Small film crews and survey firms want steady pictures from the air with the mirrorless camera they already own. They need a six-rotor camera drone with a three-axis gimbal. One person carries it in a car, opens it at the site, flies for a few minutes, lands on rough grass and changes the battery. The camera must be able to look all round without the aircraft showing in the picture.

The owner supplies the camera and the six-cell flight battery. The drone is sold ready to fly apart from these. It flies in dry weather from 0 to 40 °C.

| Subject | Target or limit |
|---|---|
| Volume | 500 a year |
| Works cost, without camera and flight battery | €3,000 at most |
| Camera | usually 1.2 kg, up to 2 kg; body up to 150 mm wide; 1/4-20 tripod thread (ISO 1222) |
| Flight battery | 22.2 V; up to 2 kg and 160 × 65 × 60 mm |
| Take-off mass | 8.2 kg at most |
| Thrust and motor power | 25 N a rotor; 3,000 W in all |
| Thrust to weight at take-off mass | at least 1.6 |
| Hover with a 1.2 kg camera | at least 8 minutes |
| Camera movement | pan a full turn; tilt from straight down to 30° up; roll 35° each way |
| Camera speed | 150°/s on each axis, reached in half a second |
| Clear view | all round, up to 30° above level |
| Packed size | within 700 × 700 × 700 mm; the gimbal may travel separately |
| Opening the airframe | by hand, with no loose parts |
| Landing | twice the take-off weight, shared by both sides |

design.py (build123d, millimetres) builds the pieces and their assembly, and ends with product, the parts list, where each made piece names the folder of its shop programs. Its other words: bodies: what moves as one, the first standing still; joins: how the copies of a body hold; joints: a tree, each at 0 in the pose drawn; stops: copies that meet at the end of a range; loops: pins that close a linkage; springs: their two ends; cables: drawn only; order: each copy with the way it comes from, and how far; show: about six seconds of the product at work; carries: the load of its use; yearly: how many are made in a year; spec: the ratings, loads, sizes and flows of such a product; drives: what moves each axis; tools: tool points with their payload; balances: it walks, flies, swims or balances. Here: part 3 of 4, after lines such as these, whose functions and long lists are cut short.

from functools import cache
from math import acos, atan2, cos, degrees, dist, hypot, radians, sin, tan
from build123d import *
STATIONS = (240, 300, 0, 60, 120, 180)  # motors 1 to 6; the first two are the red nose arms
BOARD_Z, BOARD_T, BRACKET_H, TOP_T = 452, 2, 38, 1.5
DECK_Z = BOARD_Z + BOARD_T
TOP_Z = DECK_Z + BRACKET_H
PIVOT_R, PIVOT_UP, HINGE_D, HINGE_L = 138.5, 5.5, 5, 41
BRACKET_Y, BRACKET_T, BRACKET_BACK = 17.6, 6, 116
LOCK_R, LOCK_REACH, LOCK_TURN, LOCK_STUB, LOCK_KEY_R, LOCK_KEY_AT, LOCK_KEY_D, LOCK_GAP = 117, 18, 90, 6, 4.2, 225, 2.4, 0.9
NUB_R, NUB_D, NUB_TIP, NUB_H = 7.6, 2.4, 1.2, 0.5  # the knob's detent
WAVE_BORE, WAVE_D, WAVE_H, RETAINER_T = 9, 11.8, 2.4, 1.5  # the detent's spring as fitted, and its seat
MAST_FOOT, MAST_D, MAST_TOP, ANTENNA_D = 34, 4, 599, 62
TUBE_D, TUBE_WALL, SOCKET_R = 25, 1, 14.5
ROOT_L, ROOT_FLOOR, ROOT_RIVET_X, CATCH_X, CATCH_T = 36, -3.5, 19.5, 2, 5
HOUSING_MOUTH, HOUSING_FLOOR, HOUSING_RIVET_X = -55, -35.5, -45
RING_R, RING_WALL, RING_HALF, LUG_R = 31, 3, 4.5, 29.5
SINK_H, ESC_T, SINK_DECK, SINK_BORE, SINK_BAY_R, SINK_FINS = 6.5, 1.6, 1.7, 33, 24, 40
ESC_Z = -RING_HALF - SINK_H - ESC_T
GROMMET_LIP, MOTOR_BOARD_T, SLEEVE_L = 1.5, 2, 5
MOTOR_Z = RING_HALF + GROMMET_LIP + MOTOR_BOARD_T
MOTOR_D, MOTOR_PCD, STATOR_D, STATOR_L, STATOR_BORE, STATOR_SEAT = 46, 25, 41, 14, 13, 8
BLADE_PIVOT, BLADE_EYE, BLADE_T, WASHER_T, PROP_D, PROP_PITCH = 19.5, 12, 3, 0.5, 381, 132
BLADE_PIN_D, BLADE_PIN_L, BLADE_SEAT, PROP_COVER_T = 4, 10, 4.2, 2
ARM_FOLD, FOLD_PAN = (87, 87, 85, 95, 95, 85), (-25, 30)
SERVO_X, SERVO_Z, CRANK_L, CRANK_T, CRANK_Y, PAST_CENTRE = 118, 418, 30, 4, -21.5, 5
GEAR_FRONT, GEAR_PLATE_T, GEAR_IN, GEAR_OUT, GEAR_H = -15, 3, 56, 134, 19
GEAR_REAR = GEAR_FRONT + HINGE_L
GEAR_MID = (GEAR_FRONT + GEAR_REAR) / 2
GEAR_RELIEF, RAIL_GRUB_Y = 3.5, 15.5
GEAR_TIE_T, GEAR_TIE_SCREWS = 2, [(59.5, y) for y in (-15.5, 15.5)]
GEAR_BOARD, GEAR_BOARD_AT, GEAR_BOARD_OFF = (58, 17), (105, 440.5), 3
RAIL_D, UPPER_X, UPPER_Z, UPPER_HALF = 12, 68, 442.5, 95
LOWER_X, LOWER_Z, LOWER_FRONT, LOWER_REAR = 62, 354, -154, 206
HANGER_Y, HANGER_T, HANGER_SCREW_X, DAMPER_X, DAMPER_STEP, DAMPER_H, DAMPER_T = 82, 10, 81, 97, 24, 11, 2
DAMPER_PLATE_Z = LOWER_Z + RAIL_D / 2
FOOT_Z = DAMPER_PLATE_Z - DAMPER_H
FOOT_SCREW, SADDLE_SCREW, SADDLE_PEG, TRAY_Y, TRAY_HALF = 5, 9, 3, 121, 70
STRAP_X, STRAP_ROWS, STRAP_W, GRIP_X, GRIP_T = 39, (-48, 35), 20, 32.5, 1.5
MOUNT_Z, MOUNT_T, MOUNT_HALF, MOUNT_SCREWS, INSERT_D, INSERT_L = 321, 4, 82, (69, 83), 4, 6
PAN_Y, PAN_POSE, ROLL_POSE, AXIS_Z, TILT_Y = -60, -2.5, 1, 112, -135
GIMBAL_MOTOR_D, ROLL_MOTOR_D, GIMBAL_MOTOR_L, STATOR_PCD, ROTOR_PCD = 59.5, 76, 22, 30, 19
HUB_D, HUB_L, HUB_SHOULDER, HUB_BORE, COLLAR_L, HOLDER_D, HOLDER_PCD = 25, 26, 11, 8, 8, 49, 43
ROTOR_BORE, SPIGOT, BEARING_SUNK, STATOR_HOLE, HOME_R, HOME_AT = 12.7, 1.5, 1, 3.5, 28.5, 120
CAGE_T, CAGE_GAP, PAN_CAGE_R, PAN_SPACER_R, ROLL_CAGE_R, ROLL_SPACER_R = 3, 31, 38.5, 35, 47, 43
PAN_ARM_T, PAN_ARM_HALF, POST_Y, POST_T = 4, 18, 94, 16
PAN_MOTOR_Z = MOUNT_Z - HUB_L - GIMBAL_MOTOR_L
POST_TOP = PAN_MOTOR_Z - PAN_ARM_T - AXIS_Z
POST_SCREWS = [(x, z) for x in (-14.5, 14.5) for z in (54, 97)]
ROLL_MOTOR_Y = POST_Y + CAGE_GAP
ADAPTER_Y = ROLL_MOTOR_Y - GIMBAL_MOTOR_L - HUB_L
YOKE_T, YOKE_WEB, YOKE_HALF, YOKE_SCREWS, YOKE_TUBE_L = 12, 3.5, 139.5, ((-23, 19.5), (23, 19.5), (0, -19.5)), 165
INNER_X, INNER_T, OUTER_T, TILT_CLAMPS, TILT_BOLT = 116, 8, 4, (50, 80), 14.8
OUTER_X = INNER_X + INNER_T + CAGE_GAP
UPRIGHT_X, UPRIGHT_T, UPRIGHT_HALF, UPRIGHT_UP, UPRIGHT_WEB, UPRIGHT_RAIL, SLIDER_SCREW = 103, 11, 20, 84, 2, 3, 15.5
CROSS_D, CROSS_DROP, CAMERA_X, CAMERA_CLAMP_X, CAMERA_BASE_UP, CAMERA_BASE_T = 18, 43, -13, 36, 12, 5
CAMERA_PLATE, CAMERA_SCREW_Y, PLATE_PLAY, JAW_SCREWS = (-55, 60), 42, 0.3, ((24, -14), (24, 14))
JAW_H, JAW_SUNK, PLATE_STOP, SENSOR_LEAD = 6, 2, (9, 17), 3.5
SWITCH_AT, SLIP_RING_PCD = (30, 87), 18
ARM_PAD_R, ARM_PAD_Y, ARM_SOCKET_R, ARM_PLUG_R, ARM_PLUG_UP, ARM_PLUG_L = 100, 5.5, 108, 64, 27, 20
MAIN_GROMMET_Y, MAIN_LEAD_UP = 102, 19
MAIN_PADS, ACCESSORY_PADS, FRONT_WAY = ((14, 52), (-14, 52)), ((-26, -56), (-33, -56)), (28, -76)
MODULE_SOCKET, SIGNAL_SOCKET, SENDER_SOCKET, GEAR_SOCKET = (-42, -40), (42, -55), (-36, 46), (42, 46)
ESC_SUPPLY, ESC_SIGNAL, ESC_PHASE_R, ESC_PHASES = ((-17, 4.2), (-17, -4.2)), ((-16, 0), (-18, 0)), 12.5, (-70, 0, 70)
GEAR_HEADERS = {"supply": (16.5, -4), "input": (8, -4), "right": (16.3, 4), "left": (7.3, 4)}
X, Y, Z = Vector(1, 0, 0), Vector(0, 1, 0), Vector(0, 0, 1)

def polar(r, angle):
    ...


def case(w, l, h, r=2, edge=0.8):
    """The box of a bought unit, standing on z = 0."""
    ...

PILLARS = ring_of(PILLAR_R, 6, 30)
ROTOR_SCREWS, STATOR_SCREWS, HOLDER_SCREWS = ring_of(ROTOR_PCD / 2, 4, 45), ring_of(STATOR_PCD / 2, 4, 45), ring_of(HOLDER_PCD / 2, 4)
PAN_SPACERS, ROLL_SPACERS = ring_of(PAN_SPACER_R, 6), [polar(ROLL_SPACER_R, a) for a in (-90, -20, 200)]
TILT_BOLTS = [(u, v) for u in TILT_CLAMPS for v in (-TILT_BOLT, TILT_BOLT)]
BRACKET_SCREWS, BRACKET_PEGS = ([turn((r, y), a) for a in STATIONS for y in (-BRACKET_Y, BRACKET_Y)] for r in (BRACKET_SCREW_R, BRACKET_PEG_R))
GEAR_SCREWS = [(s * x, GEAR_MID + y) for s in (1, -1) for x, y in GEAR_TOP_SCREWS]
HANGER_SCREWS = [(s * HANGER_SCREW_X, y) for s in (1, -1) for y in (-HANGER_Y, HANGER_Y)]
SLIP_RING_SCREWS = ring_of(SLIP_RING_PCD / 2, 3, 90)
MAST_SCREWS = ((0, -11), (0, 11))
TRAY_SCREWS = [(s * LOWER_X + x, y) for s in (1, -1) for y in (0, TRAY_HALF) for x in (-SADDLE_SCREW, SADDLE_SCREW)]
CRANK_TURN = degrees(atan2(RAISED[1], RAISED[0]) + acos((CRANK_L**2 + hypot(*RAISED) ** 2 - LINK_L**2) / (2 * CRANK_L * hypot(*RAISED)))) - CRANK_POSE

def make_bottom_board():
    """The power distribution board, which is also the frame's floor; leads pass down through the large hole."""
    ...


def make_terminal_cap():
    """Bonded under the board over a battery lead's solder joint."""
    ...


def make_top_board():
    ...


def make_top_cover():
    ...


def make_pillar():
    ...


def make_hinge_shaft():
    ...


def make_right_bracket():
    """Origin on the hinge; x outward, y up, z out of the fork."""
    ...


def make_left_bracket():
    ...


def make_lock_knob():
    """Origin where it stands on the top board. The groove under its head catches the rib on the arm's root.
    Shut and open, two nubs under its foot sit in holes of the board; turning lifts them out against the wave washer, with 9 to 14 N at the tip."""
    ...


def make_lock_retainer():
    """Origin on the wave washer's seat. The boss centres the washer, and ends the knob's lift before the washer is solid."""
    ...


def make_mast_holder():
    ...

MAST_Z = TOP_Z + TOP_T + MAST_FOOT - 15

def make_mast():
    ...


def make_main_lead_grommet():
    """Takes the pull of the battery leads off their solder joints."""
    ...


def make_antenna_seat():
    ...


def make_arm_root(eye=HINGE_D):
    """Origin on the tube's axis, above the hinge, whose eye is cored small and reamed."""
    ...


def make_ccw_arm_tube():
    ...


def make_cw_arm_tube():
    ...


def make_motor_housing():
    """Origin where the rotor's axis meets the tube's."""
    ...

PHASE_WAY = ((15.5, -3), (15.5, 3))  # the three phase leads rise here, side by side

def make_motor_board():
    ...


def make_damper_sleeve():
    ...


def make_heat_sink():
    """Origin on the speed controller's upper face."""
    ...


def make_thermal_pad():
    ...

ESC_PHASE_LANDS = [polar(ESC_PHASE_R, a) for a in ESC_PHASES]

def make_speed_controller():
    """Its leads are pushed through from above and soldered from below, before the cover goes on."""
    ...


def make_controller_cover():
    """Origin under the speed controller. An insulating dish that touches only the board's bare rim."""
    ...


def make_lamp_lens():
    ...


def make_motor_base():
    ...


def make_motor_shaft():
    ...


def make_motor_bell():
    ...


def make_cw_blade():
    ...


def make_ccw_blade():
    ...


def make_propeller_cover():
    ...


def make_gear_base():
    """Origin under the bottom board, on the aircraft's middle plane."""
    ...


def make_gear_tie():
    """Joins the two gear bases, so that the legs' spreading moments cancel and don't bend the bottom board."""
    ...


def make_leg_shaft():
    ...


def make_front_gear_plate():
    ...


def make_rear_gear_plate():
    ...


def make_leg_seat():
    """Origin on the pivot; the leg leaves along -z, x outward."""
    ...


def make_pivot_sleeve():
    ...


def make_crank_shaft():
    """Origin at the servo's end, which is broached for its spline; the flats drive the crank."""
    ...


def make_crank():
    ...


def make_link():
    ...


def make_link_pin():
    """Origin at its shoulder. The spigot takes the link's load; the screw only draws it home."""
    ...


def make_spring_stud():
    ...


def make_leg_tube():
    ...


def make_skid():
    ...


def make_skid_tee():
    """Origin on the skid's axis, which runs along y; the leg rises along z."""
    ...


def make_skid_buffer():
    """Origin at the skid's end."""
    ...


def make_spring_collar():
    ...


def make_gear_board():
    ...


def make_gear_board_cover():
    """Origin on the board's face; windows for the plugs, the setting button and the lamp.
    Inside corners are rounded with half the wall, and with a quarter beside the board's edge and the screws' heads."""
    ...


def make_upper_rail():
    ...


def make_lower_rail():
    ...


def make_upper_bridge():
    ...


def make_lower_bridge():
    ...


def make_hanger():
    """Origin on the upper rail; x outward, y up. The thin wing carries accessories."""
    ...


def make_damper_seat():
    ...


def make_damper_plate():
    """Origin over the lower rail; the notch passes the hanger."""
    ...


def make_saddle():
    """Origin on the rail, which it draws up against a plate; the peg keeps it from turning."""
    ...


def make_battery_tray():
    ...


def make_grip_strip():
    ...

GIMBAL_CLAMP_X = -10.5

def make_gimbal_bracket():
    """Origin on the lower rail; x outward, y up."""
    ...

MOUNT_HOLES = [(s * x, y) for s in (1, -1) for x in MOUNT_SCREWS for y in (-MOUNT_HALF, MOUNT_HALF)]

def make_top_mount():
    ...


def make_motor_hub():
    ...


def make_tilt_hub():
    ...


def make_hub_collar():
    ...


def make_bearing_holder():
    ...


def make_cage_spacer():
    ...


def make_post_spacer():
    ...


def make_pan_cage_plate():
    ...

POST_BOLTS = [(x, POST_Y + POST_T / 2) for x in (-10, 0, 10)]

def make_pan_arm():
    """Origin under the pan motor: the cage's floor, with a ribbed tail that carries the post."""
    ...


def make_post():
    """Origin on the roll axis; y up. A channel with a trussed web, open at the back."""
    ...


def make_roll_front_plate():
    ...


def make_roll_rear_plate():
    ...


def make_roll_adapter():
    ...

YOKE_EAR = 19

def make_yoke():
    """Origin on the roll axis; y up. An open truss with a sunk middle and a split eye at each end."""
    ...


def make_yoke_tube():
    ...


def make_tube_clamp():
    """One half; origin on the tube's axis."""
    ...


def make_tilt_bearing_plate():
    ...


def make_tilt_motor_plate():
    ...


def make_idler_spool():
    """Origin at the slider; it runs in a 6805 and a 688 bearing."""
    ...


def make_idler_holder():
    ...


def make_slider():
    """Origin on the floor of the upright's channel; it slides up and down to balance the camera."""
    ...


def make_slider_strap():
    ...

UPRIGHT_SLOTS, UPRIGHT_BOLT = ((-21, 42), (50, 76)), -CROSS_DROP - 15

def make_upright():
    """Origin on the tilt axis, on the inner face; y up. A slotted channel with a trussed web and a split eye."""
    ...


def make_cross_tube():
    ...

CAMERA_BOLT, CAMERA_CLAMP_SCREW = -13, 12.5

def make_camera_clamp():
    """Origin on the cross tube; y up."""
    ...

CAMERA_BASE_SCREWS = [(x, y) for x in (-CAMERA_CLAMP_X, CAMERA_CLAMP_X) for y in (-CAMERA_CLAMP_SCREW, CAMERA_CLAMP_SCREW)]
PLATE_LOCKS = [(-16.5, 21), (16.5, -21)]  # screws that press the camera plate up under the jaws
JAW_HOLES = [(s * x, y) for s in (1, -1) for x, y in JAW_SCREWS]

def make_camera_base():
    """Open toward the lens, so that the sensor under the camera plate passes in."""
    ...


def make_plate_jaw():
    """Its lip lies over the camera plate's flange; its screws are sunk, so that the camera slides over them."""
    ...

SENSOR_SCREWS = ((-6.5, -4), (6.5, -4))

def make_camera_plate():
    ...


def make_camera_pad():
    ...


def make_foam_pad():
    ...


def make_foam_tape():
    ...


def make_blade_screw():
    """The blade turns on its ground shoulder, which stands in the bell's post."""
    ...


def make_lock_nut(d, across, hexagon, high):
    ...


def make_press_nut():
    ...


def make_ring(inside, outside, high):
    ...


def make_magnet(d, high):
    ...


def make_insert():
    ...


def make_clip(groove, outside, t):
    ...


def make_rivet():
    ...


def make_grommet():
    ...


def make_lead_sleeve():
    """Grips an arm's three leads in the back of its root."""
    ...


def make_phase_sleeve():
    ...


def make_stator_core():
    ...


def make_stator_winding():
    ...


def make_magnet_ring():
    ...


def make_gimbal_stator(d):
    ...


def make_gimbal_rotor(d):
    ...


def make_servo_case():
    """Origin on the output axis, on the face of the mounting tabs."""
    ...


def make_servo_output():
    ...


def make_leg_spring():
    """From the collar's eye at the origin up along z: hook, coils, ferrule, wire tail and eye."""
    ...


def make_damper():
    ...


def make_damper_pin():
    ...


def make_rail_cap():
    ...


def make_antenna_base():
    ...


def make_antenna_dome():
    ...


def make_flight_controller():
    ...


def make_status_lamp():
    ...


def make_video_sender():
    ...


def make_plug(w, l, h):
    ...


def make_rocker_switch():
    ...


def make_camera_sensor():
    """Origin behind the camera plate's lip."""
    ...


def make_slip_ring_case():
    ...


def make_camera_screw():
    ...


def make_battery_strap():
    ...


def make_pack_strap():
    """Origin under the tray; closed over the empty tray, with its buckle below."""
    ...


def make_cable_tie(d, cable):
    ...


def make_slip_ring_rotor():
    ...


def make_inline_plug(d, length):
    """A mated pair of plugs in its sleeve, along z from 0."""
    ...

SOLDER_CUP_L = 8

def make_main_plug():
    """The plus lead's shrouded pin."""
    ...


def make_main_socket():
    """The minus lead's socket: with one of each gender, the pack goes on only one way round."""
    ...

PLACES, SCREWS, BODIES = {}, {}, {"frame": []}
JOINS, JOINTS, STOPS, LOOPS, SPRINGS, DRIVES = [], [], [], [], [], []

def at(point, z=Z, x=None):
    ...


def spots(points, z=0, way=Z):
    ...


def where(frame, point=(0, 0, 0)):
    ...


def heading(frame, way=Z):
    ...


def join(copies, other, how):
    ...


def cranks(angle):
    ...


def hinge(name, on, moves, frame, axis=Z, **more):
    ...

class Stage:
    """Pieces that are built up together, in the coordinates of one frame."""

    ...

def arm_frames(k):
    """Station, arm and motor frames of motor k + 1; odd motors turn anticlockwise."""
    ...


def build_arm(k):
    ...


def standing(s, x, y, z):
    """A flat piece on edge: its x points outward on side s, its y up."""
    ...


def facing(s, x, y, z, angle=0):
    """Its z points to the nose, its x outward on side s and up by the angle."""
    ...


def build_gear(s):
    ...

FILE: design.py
def build_top_board():
    top = Stage("top board")
    board = top.put("Top board", Pos(0, 0, TOP_Z))
    knobs = []
    for k, angle in enumerate(STATIONS):
        top.frame, top.body = Rot(0, 0, angle) * Pos(LOCK_R, 0, TOP_Z), f"lock {k + 1}"
        knobs.append(top.put("Lock knob", Pos(0, 0, TOP_T)))
        washer = top.put("Wave washer", Pos(0, 0, -WAVE_H), -Z)
        top.put("Lock retainer", Pos(0, 0, -WAVE_H), -Z)
        top.fasten("TAPPING", 2.9, 10, at((0, 0, -WAVE_H - RETAINER_T), -Z))
        hinge(top.body, "frame", top.body, top.frame, -Z, type="turn-slide", range={"turn": [0, LOCK_TURN], "slide": [-NUB_H, 0]}, after={top.body + ".slide": -NUB_H}, holds_by=[knobs[-1], board])
        STOPS.extend({"joint": top.body + ".turn", "at": end, "between": [knobs[-1], board]} for end in (0, LOCK_TURN))
        SPRINGS.append({"copy": washer, "from": [top.body, where(top.frame, (0, 0, -WAVE_H))], "to": ["frame", where(top.frame)]})
    return top, knobs


BUS_PLUG, GIMBAL_PLUG, MOUNT_PLUG, MOUNT_PLUG_L = Pos(7, -2, 543), (46, 94, 10), Pos(80, -41, 344), 20


def build_mast():
    mast = Stage("top cover")
    mast.put("Top cover", Pos(0, 0, TOP_Z))
    holder = mast.put("Mast holder", Pos(0, 0, TOP_Z + TOP_T))
    mast.fasten("ISO7380", 2.5, 5, spots(MAST_SCREWS, TOP_Z, -Z))
    pole = mast.put("Mast", Pos(0, 0, MAST_Z))
    seat = mast.put("Antenna seat", Pos(0, 0, MAST_TOP))
    antenna, _ = mast.pair("Antenna base", "Antenna dome", Pos(0, 0, MAST_TOP), Z, (None, None))
    join([holder, seat], pole, "glue"), join(antenna, seat, "glue")
    join(mast.put("Cable tie", [Pos(0, 0, z) * Rot(0, 0, -40) for z in (533, 579)], in_place="tied"), pole, "tie")
    mast.put("Bus plug", BUS_PLUG, X)
    return mast


def build_payload_frame():
    low, sides = Stage("payload frame"), (1, -1)
    cross_bar = low.put("Lower bridge", standing(1, 0, PAN_Y - MOUNT_HALF + 9, LOWER_Z))
    for s in sides:
        rail = low.put("Lower rail", at((s * LOWER_X, LOWER_FRONT, LOWER_Z), Y, -Z), Y, 30)
        join(rail, cross_bar, "glue")  # the dampers twist the rails; the set screw only holds it while it cures
        low.put("Set screw M3x4", at((s * (LOWER_X + 10), PAN_Y - MOUNT_HALF + 9, LOWER_Z), s * X), travel=6)
        for y, way, travel in ((PAN_Y - MOUNT_HALF, -Y, 25), (PAN_Y + MOUNT_HALF, Y, 200)):
            bracket = low.put("Gimbal bracket", standing(s, LOWER_X, y, LOWER_Z), way, travel)
            join(bracket, rail, "clamp")
            join(low.put("Insert M3", spots([(s * x, y) for x in MOUNT_SCREWS], MOUNT_Z + MOUNT_T, -Z), travel=8), bracket, "press")
            low.fasten("TAPPING", 2.2, 9.5, at((s * (LOWER_X + GIMBAL_CLAMP_X), y, LOWER_Z + 4.5)))
        join([low.put("Rail cap", at((s * LOWER_X, y, LOWER_Z), way), travel=10) for y, way in ((LOWER_FRONT, -Y), (LOWER_REAR, Y))], rail, "press")
        for y in (-HANGER_Y, HANGER_Y):
            rows = (y - DAMPER_STEP, y + DAMPER_STEP)
            upper = low.put("Damper plate", Pos(s * LOWER_X, y, DAMPER_PLATE_Z) * Rot(0, 0, 90 - 90 * s))
            join(low.put("Saddle", [standing(s, LOWER_X, v, LOWER_Z) for v in rows], -Z), rail, "clamp")
            low.fasten("TAPPING", 2.2, 9.5, spots([(s * LOWER_X + u, v) for u in (-SADDLE_SCREW, SADDLE_SCREW) for v in rows], DAMPER_PLATE_Z + DAMPER_T))
            places = spots([(s * DAMPER_X, v) for v in rows], FOOT_Z)
            dampers = low.put("Damper", places, -Z, 8)
            lower = low.put("Damper seat", Pos(s * DAMPER_X, y, FOOT_Z - DAMPER_T), -Z, 8)
            join(dampers, upper, "snap"), join(dampers, lower, "snap")
            for pin, damper in zip(low.put("Damper pin", places, travel=25), dampers):
                join(pin, damper, "snap")
    tray = low.put("Battery tray", Pos(0, TRAY_Y, DAMPER_PLATE_Z))
    for k, s in enumerate(sides):
        join(low.put("Saddle", [standing(s, LOWER_X, TRAY_Y + v, LOWER_Z) for v in (0, TRAY_HALF)], -Z), f"Lower rail-{k + 1}", "clamp")
    low.fasten("TAPPING", 2.2, 9.5, spots([(x, TRAY_Y + y) for x, y in TRAY_SCREWS], DAMPER_PLATE_Z + DAMPER_T))
    join(low.put("Grip strip", spots([(s * GRIP_X, TRAY_Y - 2) for s in sides], DAMPER_PLATE_Z + DAMPER_T)), tray, "glue")
    join(low.put("Pack strap", [standing(1, 0, TRAY_Y + y, DAMPER_PLATE_Z) for y in STRAP_ROWS], in_place="tied"), tray, "tie")
    return low


MOUNT = Pos(0, PAN_Y, 0)
PAN = MOUNT * Rot(0, 0, PAN_POSE)
ROLL = PAN * facing(1, 0, ROLL_MOTOR_Y, AXIS_Z)  # on the back of the roll motor, z toward the nose
YOKE = PAN * Pos(0, 0, AXIS_Z) * Rot(0, -ROLL_POSE, 0)
TILT = YOKE * Pos(0, TILT_Y, 0)
CAMERA = TILT * Pos(CAMERA_X, 0, CAMERA_BASE_UP + CAMERA_BASE_T + PLATE_PLAY - CROSS_DROP)  # under the camera plate


def build_cage(name, frame, rotor_body, cage_plate, motor, spacers, twist=0):
    """A motor under a plate that carries the load bearing; the frame lies on the motor's back.
    The plate centres the bearing, the bearing the hub, the hub the rotor; the stator floats on wide holes and is tightened last."""
    cage, plate_top, turned_hub = Stage(name, frame, "pan"), CAGE_GAP + CAGE_T, Rot(0, 0, twist)
    holder = cage.put("Bearing holder", Pos(0, 0, plate_top))
    inner = cage.bearing(6805, Pos(0, 0, plate_top - BEARING_SUNK), -Z, holder, rotor_body)
    plate_copy = cage.put(cage_plate, Pos(0, 0, CAGE_GAP), -Z)
    cage.fasten("ISO7380", 2.5, 8, spots(HOLDER_SCREWS, CAGE_GAP, -Z))
    join(inner, cage.put("Motor hub", Pos(0, 0, GIMBAL_MOTOR_L) * turned_hub, -Z, body=rotor_body), "press")
    cage.put("Hub collar", Pos(0, 0, GIMBAL_MOTOR_L + HUB_L - COLLAR_L), body=rotor_body)
    halves = [cage.place(f"{motor} stator", Location()), cage.place(f"{motor} rotor", turned_hub, rotor_body)]
    cage.step(halves, -Z, 20)
    cage.put("Cage spacer", spots(spacers), -Z)
    cage.fasten("ISO4762", 2.5, 10, spots(spacers, plate_top))
    return cage, halves, plate_copy


def build_pan_body():
    roll, roll_motor, front_plate = build_cage("roll cage", ROLL, "yoke", "Roll front plate", "Roll motor", ROLL_SPACERS, ROLL_POSE)
    roll.put("Post", Pos(0, 0, CAGE_GAP - POST_T / 2), -Z)
    roll.put("Post spacer", spots(POST_SCREWS), -Z)
    roll.fasten("ISO4762", 3, 25, spots(POST_SCREWS, CAGE_GAP + CAGE_T))
    rear_plate = roll.put("Roll rear plate", Pos(0, 0, -CAGE_T), -Z)
    roll.fasten("ISO7380", 2.5, 8, spots(ROLL_SPACERS, -CAGE_T, -Z))
    roll.fasten("ISO7380", 3, 8, spots(POST_SCREWS, -CAGE_T, -Z))
    roll.fasten("ISO7380", 3, 8, spots(STATOR_SCREWS, -CAGE_T, -Z))
    join(roll.put("Rocker switch", Pos(*SWITCH_AT, CAGE_GAP + CAGE_T)), front_plate, "press")  # it snaps in behind the plate by two lugs
    roll.put("Gimbal plug", at(GIMBAL_PLUG, (4, -1, 0)))
    pads = roll.put("Foam pad", [Pos(x, 0, -CAGE_T - 4) for x in (-26, 26)], -Z)
    join(pads, rear_plate, "glue"), join(pads, roll.put("Gimbal controller", at((0, 0, -CAGE_T - 4), -Z, X)), "glue")

    pan, pan_motor, pan_plate = build_cage("pan cage", PAN * Pos(0, 0, PAN_MOTOR_Z), "frame", "Pan cage plate", "Gimbal motor", PAN_SPACERS, -PAN_POSE)
    arm = pan.put("Pan arm", Location(), -Z)
    pan.fasten("ISO7380", 2.5, 10, spots(PAN_SPACERS, -PAN_ARM_T, -Z))
    pan.fasten("ISO7380", 3, 8, spots(STATOR_SCREWS, -PAN_ARM_T, -Z))
    join(pan.put("Home sensor", Rot(0, 0, HOME_AT) * Pos(HOME_R, 0, CAGE_GAP + CAGE_T)), pan_plate, "glue")
    _, ring_rotor = pan.pair("Slip ring case", "Slip ring rotor", Pos(0, 0, -PAN_ARM_T), -Z, ("pan", "frame"), 35)
    pan.fasten("ISO7380", 2.5, 5, spots(SLIP_RING_SCREWS, -PAN_ARM_T - 2, -Z))
    join(ring_rotor, f"Motor hub-{len(PLACES['Motor hub'])}", "glue")  # a dab of silicone, which lets go for a change
    pan.fit(roll, -Z, 20)
    pan.fasten("ISO4762", 3, 10, spots(POST_BOLTS))
    tape = pan.put("Foam pad", Pos(0, 65, -PAN_ARM_T - 4), -Z, 10)
    battery = pan.put("Gimbal battery", at((0, 55, -PAN_ARM_T - 4), -Z, X), travel=10)
    strap = pan.put("Battery strap", standing(1, 0, 65, 0), in_place="tied")
    join(tape, arm, "glue"), join([battery, arm], strap, "tie")
    pan.frame, pan.body = MOUNT, "frame"
    mount = Stage("top mount", MOUNT)
    top_mount = mount.put("Top mount", Pos(0, 0, MOUNT_Z))
    join(mount.put("Home magnet", at((*polar(HOME_R, HOME_AT), MOUNT_Z), -Z)), top_mount, "glue")
    pan.fit(mount, Z, 20)
    pan.fasten("ISO4762", 3, 35, spots(ROTOR_SCREWS, MOUNT_Z + MOUNT_T))

    hinge("pan", "frame", "pan", PAN * Pos(0, 0, PAN_MOTOR_Z + CAGE_GAP), range=[-360, 360], after=cranks(round(CRANK_TURN)))
    hinge("roll", "pan", "yoke", ROLL * Pos(0, 0, CAGE_GAP), range=[-45, 45])
    DRIVES.append({"joint": "pan", "by": pan_motor[::-1], "rated": 0.4, "peak": 0.6, "speed": 180})
    DRIVES.append({"joint": "roll", "by": roll_motor, "rated": 0.6, "peak": 0.9, "speed": 180})
    return pan


def tilt_frame(s):
    """z outward along the tilt axis, x toward the yoke."""
    return TILT * at((0, 0, 0), s * X, Y)


TUBE_TIE = at((115, 0, YOKE_HALF), X, -Y)


def build_tilt_side(s):
    side = Stage("tilt motor side" if s > 0 else "idler side", tilt_frame(s), "yoke")
    inner = side.bearing(6805, Pos(0, 0, INNER_X), -Z, side.put("Tilt bearing plate", Pos(0, 0, INNER_X)), "cradle")
    if s > 0:
        journal = side.put("Tilt hub", at((0, 0, OUTER_X - GIMBAL_MOTOR_L), -Z, X), Z, body="cradle")
        motor = side.pair("Gimbal motor stator", "Gimbal motor rotor", at((0, 0, OUTER_X), -Z, X), Z, ("yoke", "cradle"))
        DRIVES.append({"joint": "tilt", "by": motor, "rated": 0.4, "peak": 0.6, "speed": 180})
    else:
        journal = side.put("Idler spool", Pos(0, 0, INNER_X), body="cradle")
        holder = side.put("Idler holder", at((0, 0, OUTER_X), -Z, X), Z)
        join(side.bearing(688, Pos(0, 0, OUTER_X - 5), Z, holder, "cradle"), journal, "press")
    join(inner, journal, "press")
    side.put("Slider", Pos(0, 0, UPRIGHT_X + UPRIGHT_WEB), -Z, body="cradle")
    side.fasten("ISO4762", 3, 25 if s > 0 else 10, spots(ROTOR_SCREWS, INNER_X - 4, -Z), "cradle")
    clamps = side.put("Tube clamp", [at((u, 0, YOKE_HALF), X, -Z) for u in TILT_CLAMPS], Z)
    pipe = side.put("Yoke tube", at((ADAPTER_Y - MOUNT_T - TILT_Y - YOKE_TUBE_L, 0, YOKE_HALF), X), Z)
    caps = side.put("Tube clamp", [at((u, 0, YOKE_HALF), X, Z) for u in TILT_CLAMPS], Z)
    side.put("Tilt motor plate", Pos(0, 0, OUTER_X))
    side.fasten("ISO4762", 2.5, 40, spots(TILT_BOLTS, OUTER_X + OUTER_T))
    side.fasten("ISO4762", 3, 8, spots(STATOR_SCREWS, OUTER_X + OUTER_T))
    join(clamps + caps, pipe, "clamp")
    if s > 0:
        join(side.put("Tube tie", TUBE_TIE, in_place="tied"), pipe, "tie")
    return side, pipe


def build_gimbal():
    # A camera is balanced by four settings: plate in its jaws and sliders (tilt), clamps on the cross tube (roll), tubes in the yoke (pan).
    gimbal, sides, end = Stage("gimbal", TILT, "cradle"), (1, -1), UPRIGHT_X + UPRIGHT_T
    cross = gimbal.put("Cross tube", at((-end, 0, -CROSS_DROP), X))
    for s in sides:
        x = CAMERA_X + s * CAMERA_CLAMP_X
        join(gimbal.put("Camera clamp", at((x, 0, -CROSS_DROP), X, Y), s * X, end), cross, "clamp")
        gimbal.fasten("ISO4762", 2.5, 10, at((x, -5.5, CAMERA_BOLT - CROSS_DROP), -Y))
        join(gimbal.put("Upright", at((s * UPRIGHT_X, 0, 0), s * X, s * Y)), cross, "clamp")
        gimbal.fasten("ISO4762", 3, 18, at((s * (end - UPRIGHT_T / 2), -6, UPRIGHT_BOLT), -Y))
        gimbal.put("Lock nut M3", at((s * (end - UPRIGHT_T / 2), 6, UPRIGHT_BOLT), Y, X), travel=8)
    gimbal.frame = CAMERA
    gimbal.put("Camera base", Pos(0, 0, -CAMERA_BASE_T - PLATE_PLAY))
    gimbal.fasten("ISO4762", 2.5, 10, spots(CAMERA_BASE_SCREWS, -PLATE_PLAY))
    shoe = Stage("camera plate", CAMERA, "cradle")
    camera_plate = shoe.put("Camera plate", Location())
    captive = shoe.put("Camera screw", Pos(0, CAMERA_SCREW_Y, 5), -Z)
    join(shoe.put("Screw clip", Pos(0, CAMERA_SCREW_Y, 8.02), -X, 12), captive, "snap")
    join(shoe.put("Camera pad", Pos(0, 0, 8)), camera_plate, "glue")
    shoe.put("Camera sensor", Pos(0, CAMERA_PLATE[0] + 3, 0), -Z)
    shoe.fasten("ISO4762", 3, 8, [at((x, CAMERA_PLATE[0], z), -Y) for x, z in SENSOR_SCREWS])
    gimbal.fit(shoe, Z, 20)
    gimbal.put("Plate jaw", [Location(), Rot(0, 0, 180)])
    gimbal.fasten("ISO4762", 3, 10, spots(JAW_HOLES, JAW_H - JAW_SUNK))
    gimbal.fasten("ISO4762", 3, 8, spots([PLATE_STOP], -CAMERA_BASE_T - PLATE_PLAY, -Z))  # keeps a loosened plate from sliding out
    gimbal.fasten("ISO4762", 3, 6, spots(PLATE_LOCKS, -6, -Z))
    gimbal.frame, pipes = TILT, []
    for s in sides:
        side, pipe = build_tilt_side(s)
        pipes.append(pipe)
        gimbal.fit(side, s * X, 20)
        x = s * (end - UPRIGHT_T / 2)
        gimbal.put("Slider strap", facing(1, x, -UPRIGHT_HALF, 0))
        gimbal.fasten("ISO4762", 3, 12, [at((x, -UPRIGHT_HALF - 2, z), -Y) for z in (-SLIDER_SCREW, SLIDER_SCREW)])

    back = Stage("yoke", YOKE * facing(1, 0, ADAPTER_Y, 0), "yoke")
    yoke = back.put("Yoke", Pos(0, 0, MOUNT_T + YOKE_T / 2))
    back.put("Roll adapter", Location(), -Z)
    back.fasten("ISO4762", 3, 12, spots(YOKE_SCREWS, MOUNT_T + YOKE_WEB))  # they end clear of the roll cage's bearing holder
    back.put("Lock nut M3", [at((*p, 0), -Z, X) for p in YOKE_SCREWS], travel=8)
    gimbal.fit(back, Y, 20)
    gimbal.frame, gimbal.body = back.frame, "yoke"
    for s in sides:
        gimbal.fasten("ISO4762", 3, 12, at((s * (YOKE_HALF + 6), YOKE_EAR, MOUNT_T + YOKE_T / 2), s * X))
    join(pipes, yoke, "clamp")
    gimbal.fit(build_pan_body(), -Z, 40)
    gimbal.fasten("ISO4762", 3, 35, spots(ROTOR_SCREWS, MOUNT_T))
    hinge("tilt", "yoke", "cradle", TILT * Pos(INNER_X, 0, 0), X, range=[-120, 120])
    return gimbal


CONTROLLER = facing(1, 75.5, -HANGER_Y - 5.25, 415)
POWER_MODULE_AT, LAMP_BOX_AT, SENDER_AT = (0, -40), (0, -92), (-8, 19)
ACCESSORY_PLUG, MAIN_PLUGS = at((14, -70, 398), (0.8, 0, -0.6), (0.6, 0, 0.8)), [at((x, 152, 454), Y) for x, _ in MAIN_PADS]
SERVO_PLUG = at((-72, 62, 410), X)

def build_aircraft():
    main, sides = Stage("aircraft"), (1, -1)
    board = main.put("Bottom board", Pos(0, 0, BOARD_Z))
    for piece, y in (("Right bracket", -BRACKET_Y), ("Left bracket", BRACKET_Y)):
        main.put(piece, [Rot(0, 0, a) * standing(1, PIVOT_R, y, DECK_Z + PIVOT_UP) for a in STATIONS], Z)
    main.fasten("TAPPING", 2.9, 10, spots(BRACKET_SCREWS, BOARD_Z, -Z))
    main.put("Pillar", spots(PILLARS, DECK_Z))
    main.fasten("ISO7380", 2.5, 8, spots(PILLARS, BOARD_Z, -Z))
    for piece, point, z, way in (("Inertial unit", (0, 0), DECK_Z, Z), ("Power module", POWER_MODULE_AT, DECK_Z, Z), ("Status lamp", LAMP_BOX_AT, BOARD_Z, -Z), ("Video sender", SENDER_AT, BOARD_Z, -Z)):
        place = at((*point, z), way, X)
        tape = main.put("Foam tape", place * Rot(0, 0, 90))
        join([board, main.put(piece, place * Pos(0, 0, 2))], tape, "glue")
    for s in sides:
        main.fit(build_gear(s), -Z, 30)
    main.fasten("ISO7380", 2.5, 8, spots(GEAR_SCREWS, DECK_Z))
    tie_z = BOARD_Z - GEAR_H - GEAR_TIE_T
    main.put("Gear tie", Pos(0, GEAR_MID, tie_z), -Z, 45)
    main.fasten("ISO7380", 3, 8, spots([(s * x, GEAR_MID + y) for s in sides for x, y in GEAR_TIE_SCREWS], tie_z, -Z))
    hangers = main.put("Hanger", [standing(s, UPPER_X, y, UPPER_Z) for s in sides for y in (-HANGER_Y, HANGER_Y)], -Z)
    main.fasten("TAPPING", 2.9, 10, spots(HANGER_SCREWS, DECK_Z))
    bridge_y = HANGER_Y - HANGER_T / 2 - 3
    main.put("Upper bridge", standing(1, 0, bridge_y, UPPER_Z), -Z)
    for s in sides:
        rail = main.put("Upper rail", at((s * UPPER_X, -UPPER_HALF, UPPER_Z), Y), -Y, 2 * UPPER_HALF)
        main.put("Set screw M3x4", at((s * (UPPER_X + 10), bridge_y, UPPER_Z), s * X), travel=6)
        main.put("Set screw M3x4", at((s * UPPER_X, GEAR_MID + s * RAIL_GRUB_Y, UPPER_Z - 10), -Z), travel=6)
        join([main.put("Rail cap", at((s * UPPER_X, y * UPPER_HALF, UPPER_Z), y * Y), travel=10) for y in sides], rail, "press")
    foam = main.put("Foam pad", facing(1, 88, -HANGER_Y - 1.25, 420))
    join([hangers[0], main.put("Flight controller", CONTROLLER)], foam, "glue")
    main.put("Accessory plug", ACCESSORY_PLUG, -Y)
    main.put("Servo plug", SERVO_PLUG, -Z)

    roots = []
    for k in range(6):
        arm, root = build_arm(k)
        roots.append(root)
        main.frame = arm_frames(k)[0] * Pos(PIVOT_R, 0, DECK_Z + PIVOT_UP)
        main.fit(arm, X, 30)
        main.put("Hinge shaft", at((0, -HINGE_L / 2, 0), Y), travel=HINGE_L + 2)
        for way in (Y, -Y):
            main.fasten("ISO7380", 3, 6, at(way * (BRACKET_Y + BRACKET_T / 2), way))
    main.frame = Location()
    main.put("Arm plug", [Rot(0, 0, a) * at((ARM_PLUG_R, 0, DECK_Z + ARM_PLUG_UP), X, Y) for a in STATIONS], Z)
    join(main.put("Main lead grommet", standing(1, 0, MAIN_GROMMET_Y, DECK_Z), Z), board, "glue")
    join(main.put("Terminal cap", [at((*p, BOARD_Z), -Z, X) for p in MAIN_PADS], travel=6), board, "glue")
    for piece, place in zip(("Main plug", "Main socket"), MAIN_PLUGS):
        main.put(piece, place)
    top, knobs = build_top_board()
    main.fit(top, Z, 20)
    main.fasten("TAPPING", 2.9, 10, spots(BRACKET_SCREWS, TOP_Z + TOP_T))
    for k, root in enumerate(roots):
        n = k + 1
        hinge(f"fold {n}", "frame", f"arm {n}", arm_frames(k)[0] * Pos(PIVOT_R, 0, DECK_Z + PIVOT_UP), Y, range=[0, ARM_FOLD[k]],
              after={f"lock {n}.turn": LOCK_TURN, **({"pan": FOLD_PAN[k]} if k < 2 else {})}, holds_by=[knobs[k], root])
        STOPS.append({"joint": f"fold {n}", "at": 0, "between": [root, f"Right bracket-{n}"]})
    main.fit(build_mast(), Z, 20)
    main.fasten("ISO7380", 2.5, 8, spots(PILLARS, TOP_Z + TOP_T))
    main.fit(build_payload_frame(), -Z, 40)
    main.fasten("TAPPING", 2.9, 10, spots([(s * DAMPER_X + x, y) for s in sides for x in (-FOOT_SCREW, FOOT_SCREW) for y in (-HANGER_Y, HANGER_Y)], FOOT_Z - DAMPER_T, -Z))
    main.fit(build_gimbal(), [-Z * 15, -Y * 350])
    main.fasten("ISO7380", 3, 10, spots([(x, PAN_Y + y) for x, y in MOUNT_HOLES], MOUNT_Z, -Z))
    main.put("Mount plug", MOUNT_PLUG, Y, 10)
    return main.steps


ORDER = build_aircraft()


# ---------------------------------------------------------------- wiring
# Rails
#   22.2 V, 135 A at full power: flight battery > main plug and socket > 8 AWG leads > bottom board > arm plugs > 14 AWG leads > six speed controllers.
#   Each controller measures its bridge current in a shunt. Its driver cuts every pulse at 41 A (0.95 N m), which board, leads and arm plug bear;
#   its processor holds the mean from the battery to 22.5 A (500 W), and throttles back if its thermistor reads hot.
#   22.2 V behind fuses on the bottom board: 2 A for the power module alone, 3 A for gear board and video sender, 15 A for the XT60 outlet.
#   The flight battery and the camera are the owner's, and not fitted. The motor rail has no fuse, so that none can open in flight.
#   5 V, 3 A: power module > CAN bus > flight controller, inertial unit, satellite antenna, status lamp.
#   6 V, 3 A: converter on the gear board > both servos.
#   14.8 V, 4.5 A: gimbal battery > gimbal plug > rocker switch > gimbal controller, which gives 5 V to the camera sensor.
# Drivers
#   Rotors 1 to 6: sensorless speed controller under each motor, three phase leads; pulses from the flight controller, through the bottom board.
#   Legs: gear board, one three-core lead to each servo, which has its own potentiometer; pulses from the flight controller.
#   Pan, roll, tilt: gimbal controller, one three-core lead each; slip ring and mount plug carry its serial line and the video.
#   Pan home: Hall switch on the pan cage > gimbal controller. The flight controller calls the gimbal home, and lowers the legs once it reports so.
# There is no brake and no stop button: the pilot disarms by radio and pulls the main plugs; the rocker switch cuts the gimbal.
CABLES, WORLD = [], Location()
PLUS, MINUS, ORANGE, GREY = "#c8281e rubber", "black rubber", "#e06a1e rubber", "light grey rubber"


def lead(d, finish, *stretches):
    """A cable through stretches (body, frame, point, ...); a point without a way of its own takes it from its neighbours."""
    stops = [(body, Vector(where(frame, p[:3])), p[3:] and Vector(heading(frame, p[3]))) for body, frame, *points in stretches for p in points]
    through = []
    for k, (body, p, way) in enumerate(stops):
        if not way:
            chords = [b[1] - a[1] for a, b in zip(stops, stops[1:])][max(k - 1, 0):k + 1]
            way = sum((c / c.length**2 for c in chords), Vector())
        through.append([body, list(p), [round(v, 4) for v in way.normalized()]])
    CABLES.append({"d": d, "finish": finish, "through": through})


def servo_lead(finishes, *points):
    """Signal, supply and return, side by side."""
    for finish, z in zip(finishes, (1.7, 0, -1.7)):
        lead(1.6, finish, ("frame", Pos(0, 0, z), *points))


def wire_arm(k):
    station, arm, motor = arm_frames(k)
    body, deck = f"arm {k + 1}", station * Pos(0, 0, DECK_Z)
    feeds = [(2.8, PLUS, ARM_PAD_R, 1, ESC_SUPPLY[0]), (2.8, MINUS, ARM_PAD_R, -1, ESC_SUPPLY[1]), (1.6, ORANGE, ARM_SOCKET_R, 0, ESC_SIGNAL[0])]
    for d, finish, r, side, (x, y) in feeds:
        v = side * ARM_PAD_Y
        plug_in, plug_out = ((ARM_PLUG_R + along, 3.6 * side, ARM_PLUG_UP + 5.2 * (not side), X) for along in (0, ARM_PLUG_L))
        slack = [(r, v, 0, Z), (r - 9, v, 9, -X), (ARM_PLUG_R, v, 9, -X), (ARM_PLUG_R - 9, v, 18, Z), plug_in]
        if side:
            lead(d, finish, ("frame", deck, *slack))
            slack = []
        lead(d, finish, ("frame", deck, *slack, plug_out), (body, arm, (ROOT_FLOOR - 8, 3 * side, 0, X), (ROOT_L, 3 * side, 0, X)),
             (body, motor, (HOUSING_MOUTH, 3 * side, 0, X), (-RING_R + RING_WALL, 3 * side, 0, X), (x, y, ESC_Z + ESC_T, -Z)))
    (x, first), (_, last) = PHASE_WAY
    for land, y in zip(ESC_PHASE_LANDS, (first, 0, last)):
        lead(2.8, MINUS, (body, motor, (*land, ESC_Z + ESC_T, Z), (x, y, MOTOR_Z - MOTOR_BOARD_T, Z), (x, y, MOTOR_Z + STATOR_SEAT - 2, Z)))


def wire_frame():
    run = lambda d, finish, *points: lead(d, finish, ("frame", WORLD, *points))
    for finish, (x, y), plug in zip((PLUS, MINUS), MAIN_PADS, MAIN_PLUGS):
        run(6, finish, (x, y, DECK_Z, Z), (x, y + MAIN_LEAD_UP, DECK_Z + MAIN_LEAD_UP, Y), (x, MAIN_GROMMET_Y + 1, DECK_Z + MAIN_LEAD_UP, Y), (x, 128, DECK_Z + 9), (*plug.position, Y), (*where(plug, (0, 0, SOLDER_CUP_L)), Y))
    for finish, pad_at, v in zip((PLUS, MINUS), ACCESSORY_PADS, (3.6, -3.6)):
        lead(2.8, finish, ("frame", WORLD, (*pad_at, BOARD_Z, -Z), (pad_at[0] + 12, -64, 424 + v)), ("frame", ACCESSORY_PLUG, (v, 0, 0, Z)))
    # Power module and CAN bus
    run(3, MINUS, (*MODULE_SOCKET, DECK_Z, Z), (-32, -40, DECK_Z + 11, X), (-20, -40, DECK_Z + 9, X))
    run(3, MINUS, (20.5, 0, 462, X), (39, -19, 462, -Y), (20, -38, 461, -X))
    run(3, MINUS, (10, -54, 462, -Y), (20, -71, 463), (*FRONT_WAY, BOARD_Z, -Z), (27, -84, 432), (40.5, -94, 420, X))
    run(3, MINUS, (-4, -92, 436, -Z), (2, -93, 417), (23.5, -94, 407, X))
    run(2.8, MINUS, (0, -31, 605, -Y), (-10, -41, 602), (-20, -31, 595), (-9, -14, 592), (2.9, -2.4, 580, -Z), (*where(BUS_PLUG, (0, 0, 27)), -Z))
    run(2.8, MINUS, (*BUS_PLUG.position, -Z), (2.9, -2.4, 534.5, -Z), (1, -6.5, 530), (-8, -11, 526), (-19, -20, 519), (-17, -30, 505), (-18, -31, TOP_Z, -Z), (-12, -15, 474, Y))
    # Pulses from the flight controller to the bottom board and the gear board; the receiver's two aerials
    run(3, ORANGE, (108.5, -94, 426, X), (119, -92, 436, Z), (108, -80, 446), (86, -62, 434), (66, -56, 431, -X), (SIGNAL_SOCKET[0] + 4, SIGNAL_SOCKET[1], BOARD_Z, Z))
    run(3, ORANGE, (108.5, -94, 410, X), (119, -92, 398, -Z), (116, -80, 386, Y), (108, -68, 400), (88, -62, 422), (52, -68, 438, -X), (26, -66, 426), (21, -61, 406), (29, -54, 400), (33, -51, 420),
        (SIGNAL_SOCKET[0] - 4, SIGNAL_SOCKET[1], BOARD_Z, Z))
    header = lambda name, y: (GEAR_BOARD_AT[0] - GEAR_HEADERS[name][0], y, GEAR_BOARD_AT[1] + GEAR_HEADERS[name][1], -Y)
    plugged = lambda name, y: (header(name, y), header(name, GEAR_REAR + GEAR_PLATE_T + GEAR_BOARD_OFF + 1.6))
    run(2.4, ORANGE, (108.5, -94, 418, X), (123, -86, 424), (112, -66, 428), (70, -42, 430), (48, -15, 438), (48, 30, 438, Y), (66, 58, 429), (87, 62, 433), *plugged("input", 52))
    run(2.4, MINUS, (*GEAR_SOCKET, BOARD_Z, -Z), (50, 48, 434), (68, 52, 431), (81, 53, 434), *plugged("supply", 45))
    servo_lead((ORANGE, PLUS, MINUS), (128, 48, SERVO_Z, X), (142, 52, 424), (134, 58, 438), (110, 58, 443.5), *plugged("left", 46))
    servo_lead((ORANGE, PLUS, MINUS), (-128, 48, SERVO_Z, -X), (-144, 54, 421), (-130, 64, 428), (-96, 63, 413), (*SERVO_PLUG.position, X))
    servo_lead([MINUS] * 3, (*where(SERVO_PLUG, (0, 0, 14)), X), (-42, 62, 416), (-36, 64, 432), (-22, 67, 444, X), (40, 67, 444), (66, 66, 432, X), (83, 65, 440), *plugged("right", 55))
    run(1.2, GREY, (108.5, -97, 404, X), (124, -100, 393), (118, -103, 380), (113, -104, 352, -Z))
    run(1.2, GREY, (108.5, -91, 402, X), (114, -94, 394), (101, -98, 388), (90, -100, 378), (88, -101, 366, -Z))
    # Video sender: its supply, and its line from the slip ring; the control line from the flight controller to the slip ring
    run(2.4, MINUS, (*SENDER_SOCKET, BOARD_Z, -Z), (-34, 37, 443), (-21, 30, 444, X))
    onward = [[(66, -54, 386), (42, -61, 382, -X), (14, -60, 392), (-3, -48, 420), (-2, -18, 443), (0, 1, 445, Y)], [(92, -60, 390), (112, -74, 402), (118, -87, 412), (108.5, -94, 414, -X)]]
    for v, rest in zip((1.25, -1.25), onward):
        run(2.4, MINUS, (0, PAN_Y + v, PAN_MOTOR_Z + 28, Z), (0, PAN_Y + v, MOUNT_Z - 1, Z), (8, PAN_Y + v, MOUNT_Z + 7, X), (60, -49 + v, 328), (*where(MOUNT_PLUG, (0, v, 0)), Z))
        run(2.4, MINUS, (*where(MOUNT_PLUG, (0, v, MOUNT_PLUG_L)), Z), *rest)


def wire_gimbal():
    """Points are taken from the back of the roll motor: x to the right, y up, z to the nose."""
    run = lambda d, finish, *points: lead(d, finish, ("pan", ROLL, *points))
    back, (sx, sy), outward = -CAGE_T - 11, SWITCH_AT, Vector(4, -1, 0)
    plug, terminal = at(GIMBAL_PLUG, outward, (1, 4, 0)), CAGE_GAP + CAGE_T - 12
    run(3.5, PLUS, (15.5, 154, 58, X), (31, 147, 50), (33, 133, 38), (26, 116, 20), (31, 101, 11), (*where(plug, (0, 1.8, 0)), outward))
    run(3.5, MINUS, (15.5, 132, 60, X), (38, 135, 52), (47, 127, 40), (37, 115, 24), (24, 108, 12), (30, 97, 7), (*where(plug, (0, -1.8, 0)), outward))
    run(2.4, PLUS, (-15.5, 147, 60, -X), (-30, 146, 64), (-36, 143, 73), (-29, 140, 83), (-15.5, 139, 86, X))  # balance lead, tucked away
    run(1.8, PLUS, (*where(plug, (1.5, 0, 30)), outward), (82, 87, 4), (74, 88, -2), (44, 92, -2), (sx, sy + 4, 8, Z), (sx, sy + 4, terminal, Z))
    run(1.8, PLUS, (sx, sy - 4, terminal, -Z), (sx - 2, 78, 0), (24, 58, back), (24, 25, back, -Y))
    run(1.8, MINUS, (*where(plug, (-1.5, 0, 30)), outward), (80, 84, 4), (72, 85, -3), (44, 88, -8), (28, 56, back), (28, 25, back, -Y))
    pan_exit = (*polar(GIMBAL_MOTOR_D / 2, 30), PAN_MOTOR_Z + 2.5, Vector(polar(1, 30)))
    lead(3, MINUS, ("pan", PAN, pan_exit, (36, 24, PAN_MOTOR_Z + 2.5)), ("pan", ROLL, (29, 154, 76), (28, 134, 50), (37, 106, 24), (32, 84, -2), (28, 62, -8), (38, 45, -8), (53, 32, -8), (56, 13, -9), (46, -2, back), (31, -5, back, -X)))
    home_exit = (*polar(HOME_R + 3.5, HOME_AT), PAN_MOTOR_Z + CAGE_GAP + CAGE_T + 5.5, Vector(polar(1, HOME_AT)))
    lead(1.6, MINUS, ("pan", PAN, home_exit, (-21, 39, PAN_MOTOR_Z + 35), (-23, 48, PAN_MOTOR_Z + 18)), ("pan", ROLL, (-24, 156, 62), (-26, 134, 42), (-26, 105, 8), (-20, 55, back), (-20, 25, back, -Y)))
    run(4, MINUS, (*polar(ROLL_MOTOR_D / 2, 60), 3, Vector(polar(1, 45))), (44, 39, 3), (66, 23, 2), (74, 0, -2), (62, -18, -10), (31, -18, back, -X))
    run(2.4, MINUS, (-12, POST_TOP - 1.5, ROLL_MOTOR_Y, -X), (-23, 153, 113), (-24, 151, 84), (-22, 136, 50), (-23, 105, 10), (-16, 55, back), (-16, 25, back, -Y))
    slack = ((10, -41, -30, -Z), (26, -43, -48, X), (42, -47, -28, Z))  # the tilt motor's lead pays this loop out as the yoke rolls
    lead(4, MINUS, ("pan", ROLL, (10, -25, back, -Y), *slack), ("yoke", ROLL, (54, -53, 36), (92, -40, 100)), ("yoke", tilt_frame(1) * TUBE_TIE, (TUBE_D / 2 + 2.3, 0, 0, -Z)),
         ("yoke", tilt_frame(1), (86, -22, 143), (*polar(46, -40), OUTER_X - 3), (*polar(GIMBAL_MOTOR_D / 2, -50), OUTER_X - 3, Vector(polar(-1, -50)))))
    lead(4.5, MINUS, ("pan", ROLL, (-6, 25, back, Y), (-6, 54, back), (-18, 66, -12), (-34, 46, -9), (-47, 10, 8), (-54, -19, 32)), ("yoke", ROLL, (-72, -31, 62), (-96, -26, 110)),
         ("cradle", CAMERA, (-73, 25, 15), (-60, -10, 11), (-44, -34, 7), (-27, -47, -1), (-11, CAMERA_PLATE[0] + 3 + SENSOR_LEAD, -4, X)))


for station_index in range(6):
    wire_arm(station_index)
wire_frame()
wire_gimbal()


# ---------------------------------------------------------------- the product
ALUMINIUM, ALUMINIUM_7075, STAINLESS, NYLON = "aluminium 6061-T6", "aluminium 7075-T6", "stainless steel 303", "PA6-GF30"
CARBON = "phenolic laminate"
CARBON_LOOK, BLADE_LOOK, BLACK, RED = "#262628 plastic", "#38383a plastic", "#1c1c1e plastic", "#dc2a1e plastic"
ANODISED, STEEL_LOOK, RUBBER = "#1b1b1d anodised", "stainless steel", "black rubber"
STATOR = "wound stator of the 4114 motor: 41 x 14, 24 slots, 400 rpm/V, 22.2 V 500 W"
GIMBAL_MOTOR = "brushless gimbal motor 5208, 22 poles, hollow shaft, 14.8 V 15 W"
ROLL_MOTOR = "brushless gimbal motor 6808, 22 poles, hollow shaft, 14.8 V 20 W"
SERVO = "servo 40 x 20 x 37, metal gears, 25-tooth spline, 6 V 2.4 N m"
ANTENNA = "satellite antenna with compass, 62 across, CAN bus, 5 V 0.5 W"
SLIP_RING = "capsule slip ring 12.4, 6 ways, 2 A"


def made(folder, material, finish, **more):
    return {"folder": folder, "material": material, "finish": finish, **more}


def bought(name, finish=None, **more):
    return {"bought": name, **({"finish": finish} if finish else {}), **more}


def tapped_holes(points, z0, z1):
    return [{"male": False, "d": 3, "pitch": 0.5, "from": [*p, z0], "to": [*p, z1]} for p in points]


def copies(piece, shape):
    return [place * shape for place in PLACES[piece]]


def spin(turns):
    return {f"rotor {n}": 360 * turns * (1 if n % 2 else -1) for n in range(1, 7)}


if __name__ == "__main__":
    assembly = Compound(children=[
        *copies("Bottom board", make_bottom_board()),  # Bottom board
        *copies("Top board", make_top_board()),  # Top board
        *copies("Top cover", make_top_cover()),  # Top cover
        *copies("Pillar", make_pillar()),  # Pillar
        *copies("Hinge shaft", make_hinge_shaft()),  # Hinge shaft
        *copies("Right bracket", make_right_bracket()),  # Right bracket
        *copies("Left bracket", make_left_bracket()),  # Left bracket
        *copies("Lock knob", make_lock_knob()),  # Lock knob
        *copies("Lock retainer", make_lock_retainer()),  # Lock retainer
        *copies("Mast holder", make_mast_holder()),  # Mast holder
        *copies("Mast", make_mast()),  # Mast
        *copies("Main lead grommet", make_main_lead_grommet()),  # Main lead grommet
        *copies("Terminal cap", make_terminal_cap()),  # Terminal cap
        *copies("Gear tie", make_gear_tie()),  # Gear tie
        *copies("Leg shaft", make_leg_shaft()),  # Leg shaft
        *copies("Antenna seat", make_antenna_seat()),  # Antenna seat
        *copies("Red arm root", make_arm_root()),  # Red arm root
        *copies("Red motor housing", make_motor_housing()),  # Red motor housing
        *copies("Red propeller cover", make_propeller_cover()),  # Red propeller cover
        *copies("Black arm root", make_arm_root()),  # Black arm root
        *copies("Black motor housing", make_motor_housing()),  # Black motor housing
        *copies("Black propeller cover", make_propeller_cover()),  # Black propeller cover
        *copies("CCW arm tube", make_ccw_arm_tube()),  # CCW arm tube
        *copies("CW arm tube", make_cw_arm_tube()),  # CW arm tube
        *copies("Motor board", make_motor_board()),  # Motor board
        *copies("Damper sleeve", make_damper_sleeve()),  # Damper sleeve
        *copies("Heat sink", make_heat_sink()),  # Heat sink
        *copies("Thermal pad", make_thermal_pad()),  # Thermal pad
        *copies("Speed controller", make_speed_controller()),  # Speed controller
        *copies("Controller cover", make_controller_cover()),  # Controller cover
        *copies("Lamp lens", make_lamp_lens()),  # Lamp lens
        *copies("Motor base", make_motor_base()),  # Motor base
        *copies("Motor shaft", make_motor_shaft()),  # Motor shaft
        *copies("Motor bell", make_motor_bell()),  # Motor bell
        *copies("CCW blade", make_ccw_blade()),  # CCW blade
        *copies("CW blade", make_cw_blade()),  # CW blade
        *copies("Gear base", make_gear_base()),  # Gear base
        *copies("Front gear plate", make_front_gear_plate()),  # Front gear plate
        *copies("Rear gear plate", make_rear_gear_plate()),  # Rear gear plate
        *copies("Leg seat", make_leg_seat()),  # Leg seat
        *copies("Pivot sleeve", make_pivot_sleeve()),  # Pivot sleeve
        *copies("Crank shaft", make_crank_shaft()),  # Crank shaft
        *copies("Crank", make_crank()),  # Crank
        *copies("Link", make_link()),  # Link
        *copies("Link pin", make_link_pin()),  # Link pin
        *copies("Spring stud", make_spring_stud()),  # Spring stud
        *copies("Leg tube", make_leg_tube()),  # Leg tube
        *copies("Skid", make_skid()),  # Skid
        *copies("Skid tee", make_skid_tee()),  # Skid tee
        *copies("Skid buffer", make_skid_buffer()),  # Skid buffer
        *copies("Spring collar", make_spring_collar()),  # Spring collar
        *copies("Gear board", make_gear_board()),  # Gear board
        *copies("Gear board cover", make_gear_board_cover()),  # Gear board cover
        *copies("Upper rail", make_upper_rail()),  # Upper rail
        *copies("Lower rail", make_lower_rail()),  # Lower rail
        *copies("Upper bridge", make_upper_bridge()),  # Upper bridge
        *copies("Lower bridge", make_lower_bridge()),  # Lower bridge
        *copies("Hanger", make_hanger()),  # Hanger
        *copies("Damper seat", make_damper_seat()),  # Damper seat
        *copies("Damper plate", make_damper_plate()),  # Damper plate
        *copies("Saddle", make_saddle()),  # Saddle
        *copies("Battery tray", make_battery_tray()),  # Battery tray
        *copies("Grip strip", make_grip_strip()),  # Grip strip
        *copies("Gimbal bracket", make_gimbal_bracket()),  # Gimbal bracket
        *copies("Top mount", make_top_mount()),  # Top mount
        *copies("Motor hub", make_motor_hub()),  # Motor hub
        *copies("Tilt hub", make_tilt_hub()),  # Tilt hub
        *copies("Hub collar", make_hub_collar()),  # Hub collar
        *copies("Bearing holder", make_bearing_holder()),  # Bearing holder
        *copies("Cage spacer", make_cage_spacer()),  # Cage spacer
        *copies("Post spacer", make_post_spacer()),  # Post spacer
        *copies("Pan arm", make_pan_arm()),  # Pan arm
        *copies("Post", make_post()),  # Post
        *copies("Yoke", make_yoke()),  # Yoke
        *copies("Tube clamp", make_tube_clamp()),  # Tube clamp
        *copies("Tilt bearing plate", make_tilt_bearing_plate()),  # Tilt bearing plate
        *copies("Idler spool", make_idler_spool()),  # Idler spool
        *copies("Idler holder", make_idler_holder()),  # Idler holder
        *copies("Slider", make_slider()),  # Slider
        *copies("Upright", make_upright()),  # Upright
        *copies("Camera clamp", make_camera_clamp()),  # Camera clamp
        *copies("Camera base", make_camera_base()),  # Camera base
        *copies("Plate jaw", make_plate_jaw()),  # Plate jaw
        *copies("Camera plate", make_camera_plate()),  # Camera plate
        *copies("Pan cage plate", make_pan_cage_plate()),  # Pan cage plate
        *copies("Roll front plate", make_roll_front_plate()),  # Roll front plate
        *copies("Roll rear plate", make_roll_rear_plate()),  # Roll rear plate
        *copies("Roll adapter", make_roll_adapter()),  # Roll adapter
        *copies("Yoke tube", make_yoke_tube()),  # Yoke tube
        *copies("Tilt motor plate", make_tilt_motor_plate()),  # Tilt motor plate
        *copies("Slider strap", make_slider_strap()),  # Slider strap
        *copies("Cross tube", make_cross_tube()),  # Cross tube
        *copies("Camera pad", make_camera_pad()),  # Camera pad
        *copies("Foam pad", make_foam_pad()),  # Foam pad
        *copies("Foam tape", make_foam_tape()),  # Foam tape
        *copies("Stator core", make_stator_core()),  # Stator core
        *copies("Stator winding", make_stator_winding()),  # Stator winding
        *copies("Magnet ring", make_magnet_ring()),  # Magnet ring
        *copies("Bearing 684 outer", make_ring(5.7, 9, 4)),  # Bearing 684 outer
        *copies("Bearing 684 inner", make_ring(4, 5.6, 4)),  # Bearing 684 inner
        *copies("Bearing 688 outer", make_ring(10.7, 16, 5)),  # Bearing 688 outer
        *copies("Bearing 688 inner", make_ring(8, 10.6, 5)),  # Bearing 688 inner
        *copies("Bearing 6805 outer", make_ring(28.9, 37, 7)),  # Bearing 6805 outer
        *copies("Bearing 6805 inner", make_ring(25, 28.8, 7)),  # Bearing 6805 inner
        *copies("Gimbal motor stator", make_gimbal_stator(GIMBAL_MOTOR_D)),  # Gimbal motor stator
        *copies("Gimbal motor rotor", make_gimbal_rotor(GIMBAL_MOTOR_D)),  # Gimbal motor rotor
        *copies("Roll motor stator", make_gimbal_stator(ROLL_MOTOR_D)),  # Roll motor stator
        *copies("Roll motor rotor", make_gimbal_rotor(ROLL_MOTOR_D)),  # Roll motor rotor
        *copies("Servo case", make_servo_case()),  # Servo case
        *copies("Servo output", make_servo_output()),  # Servo output
        *copies("Slip ring case", make_slip_ring_case()),  # Slip ring case
        *copies("Slip ring rotor", make_slip_ring_rotor()),  # Slip ring rotor
        *copies("Leg spring", make_leg_spring()),  # Leg spring
        *copies("Flight controller", make_flight_controller()),  # Flight controller
        *copies("Inertial unit", case(41, 30, 26)),  # Inertial unit
        *copies("Power module", case(40, 28, 10)),  # Power module
        *copies("Status lamp", make_status_lamp()),  # Status lamp
        *copies("Antenna base", make_antenna_base()),  # Antenna base
        *copies("Antenna dome", make_antenna_dome()),  # Antenna dome
        *copies("Video sender", make_video_sender()),  # Video sender
        *copies("Gimbal controller", case(62, 50, 14, 3)),  # Gimbal controller
        *copies("Camera sensor", make_camera_sensor()),  # Camera sensor
        *copies("Home sensor", case(7, 8, 8, 1, 0.5)),  # Home sensor
        *copies("Home magnet", make_magnet(6, 3)),  # Home magnet
        *copies("Gimbal battery", case(31, 70, 29, 3, 2)),  # Gimbal battery
        *copies("Battery strap", make_battery_strap()),  # Battery strap
        *copies("Pack strap", make_pack_strap()),  # Pack strap
        *copies("Rocker switch", make_rocker_switch()),  # Rocker switch
        *copies("Accessory plug", make_plug(16, 8, 16)),  # Accessory plug
        *copies("Main plug", make_main_plug()),  # Main plug
        *copies("Main socket", make_main_socket()),  # Main socket
        *copies("Bus plug", make_inline_plug(8, 27)),  # Bus plug
        *copies("Gimbal plug", make_inline_plug(12, 30)),  # Gimbal plug
        *copies("Mount plug", make_inline_plug(9, MOUNT_PLUG_L)),  # Mount plug
        *copies("Servo plug", make_inline_plug(7, 14)),  # Servo plug
        *copies("Lead sleeve", make_lead_sleeve()),  # Lead sleeve
        *copies("Phase sleeve", make_phase_sleeve()),  # Phase sleeve
        *copies("Camera screw", make_camera_screw()),  # Camera screw
        *copies("Blade screw", make_blade_screw()),  # Blade screw
        *copies("Damper", make_damper()),  # Damper
        *copies("Damper pin", make_damper_pin()),  # Damper pin
        *copies("Grommet", make_grommet()),  # Grommet
        *copies("Rail cap", make_rail_cap()),  # Rail cap
        *copies("Tube tie", make_cable_tie(TUBE_D, 4)),  # Tube tie
        *copies("Arm plug", case(15.6, 8, ARM_PLUG_L, 1.5, 0.5)),  # Arm plug
        *copies("Cable tie", make_cable_tie(MAST_D, 3)),  # Cable tie
        *copies("Blind rivet", make_rivet()),  # Blind rivet
        *copies("Board spacer", make_ring(2.7, 5, GEAR_BOARD_OFF)),  # Board spacer
        *copies("Shaft clip", make_clip(3.2, 7, 0.6)),  # Shaft clip
        *copies("Screw clip", make_clip(5, 11, 0.7)),  # Screw clip
        *copies("Wave washer", make_ring(WAVE_BORE, WAVE_D, WAVE_H)),  # Wave washer
        *copies("Blade washer", make_ring(BLADE_PIN_D + 0.1, 8, WASHER_T)),  # Blade washer
        *copies("Washer M3", make_ring(3.2, 7, WASHER_T)),  # Washer M3
        *copies("Lock nut M3", make_lock_nut(3, 5.5, 2.4, 4)),  # Lock nut M3
        *copies("Lock nut M2.5", make_lock_nut(2.5, 5, 2, 2.75)),  # Lock nut M2.5
        *copies("Press nut M3", make_press_nut()),  # Press nut M3
        *copies("Insert M3", make_insert()),  # Insert M3
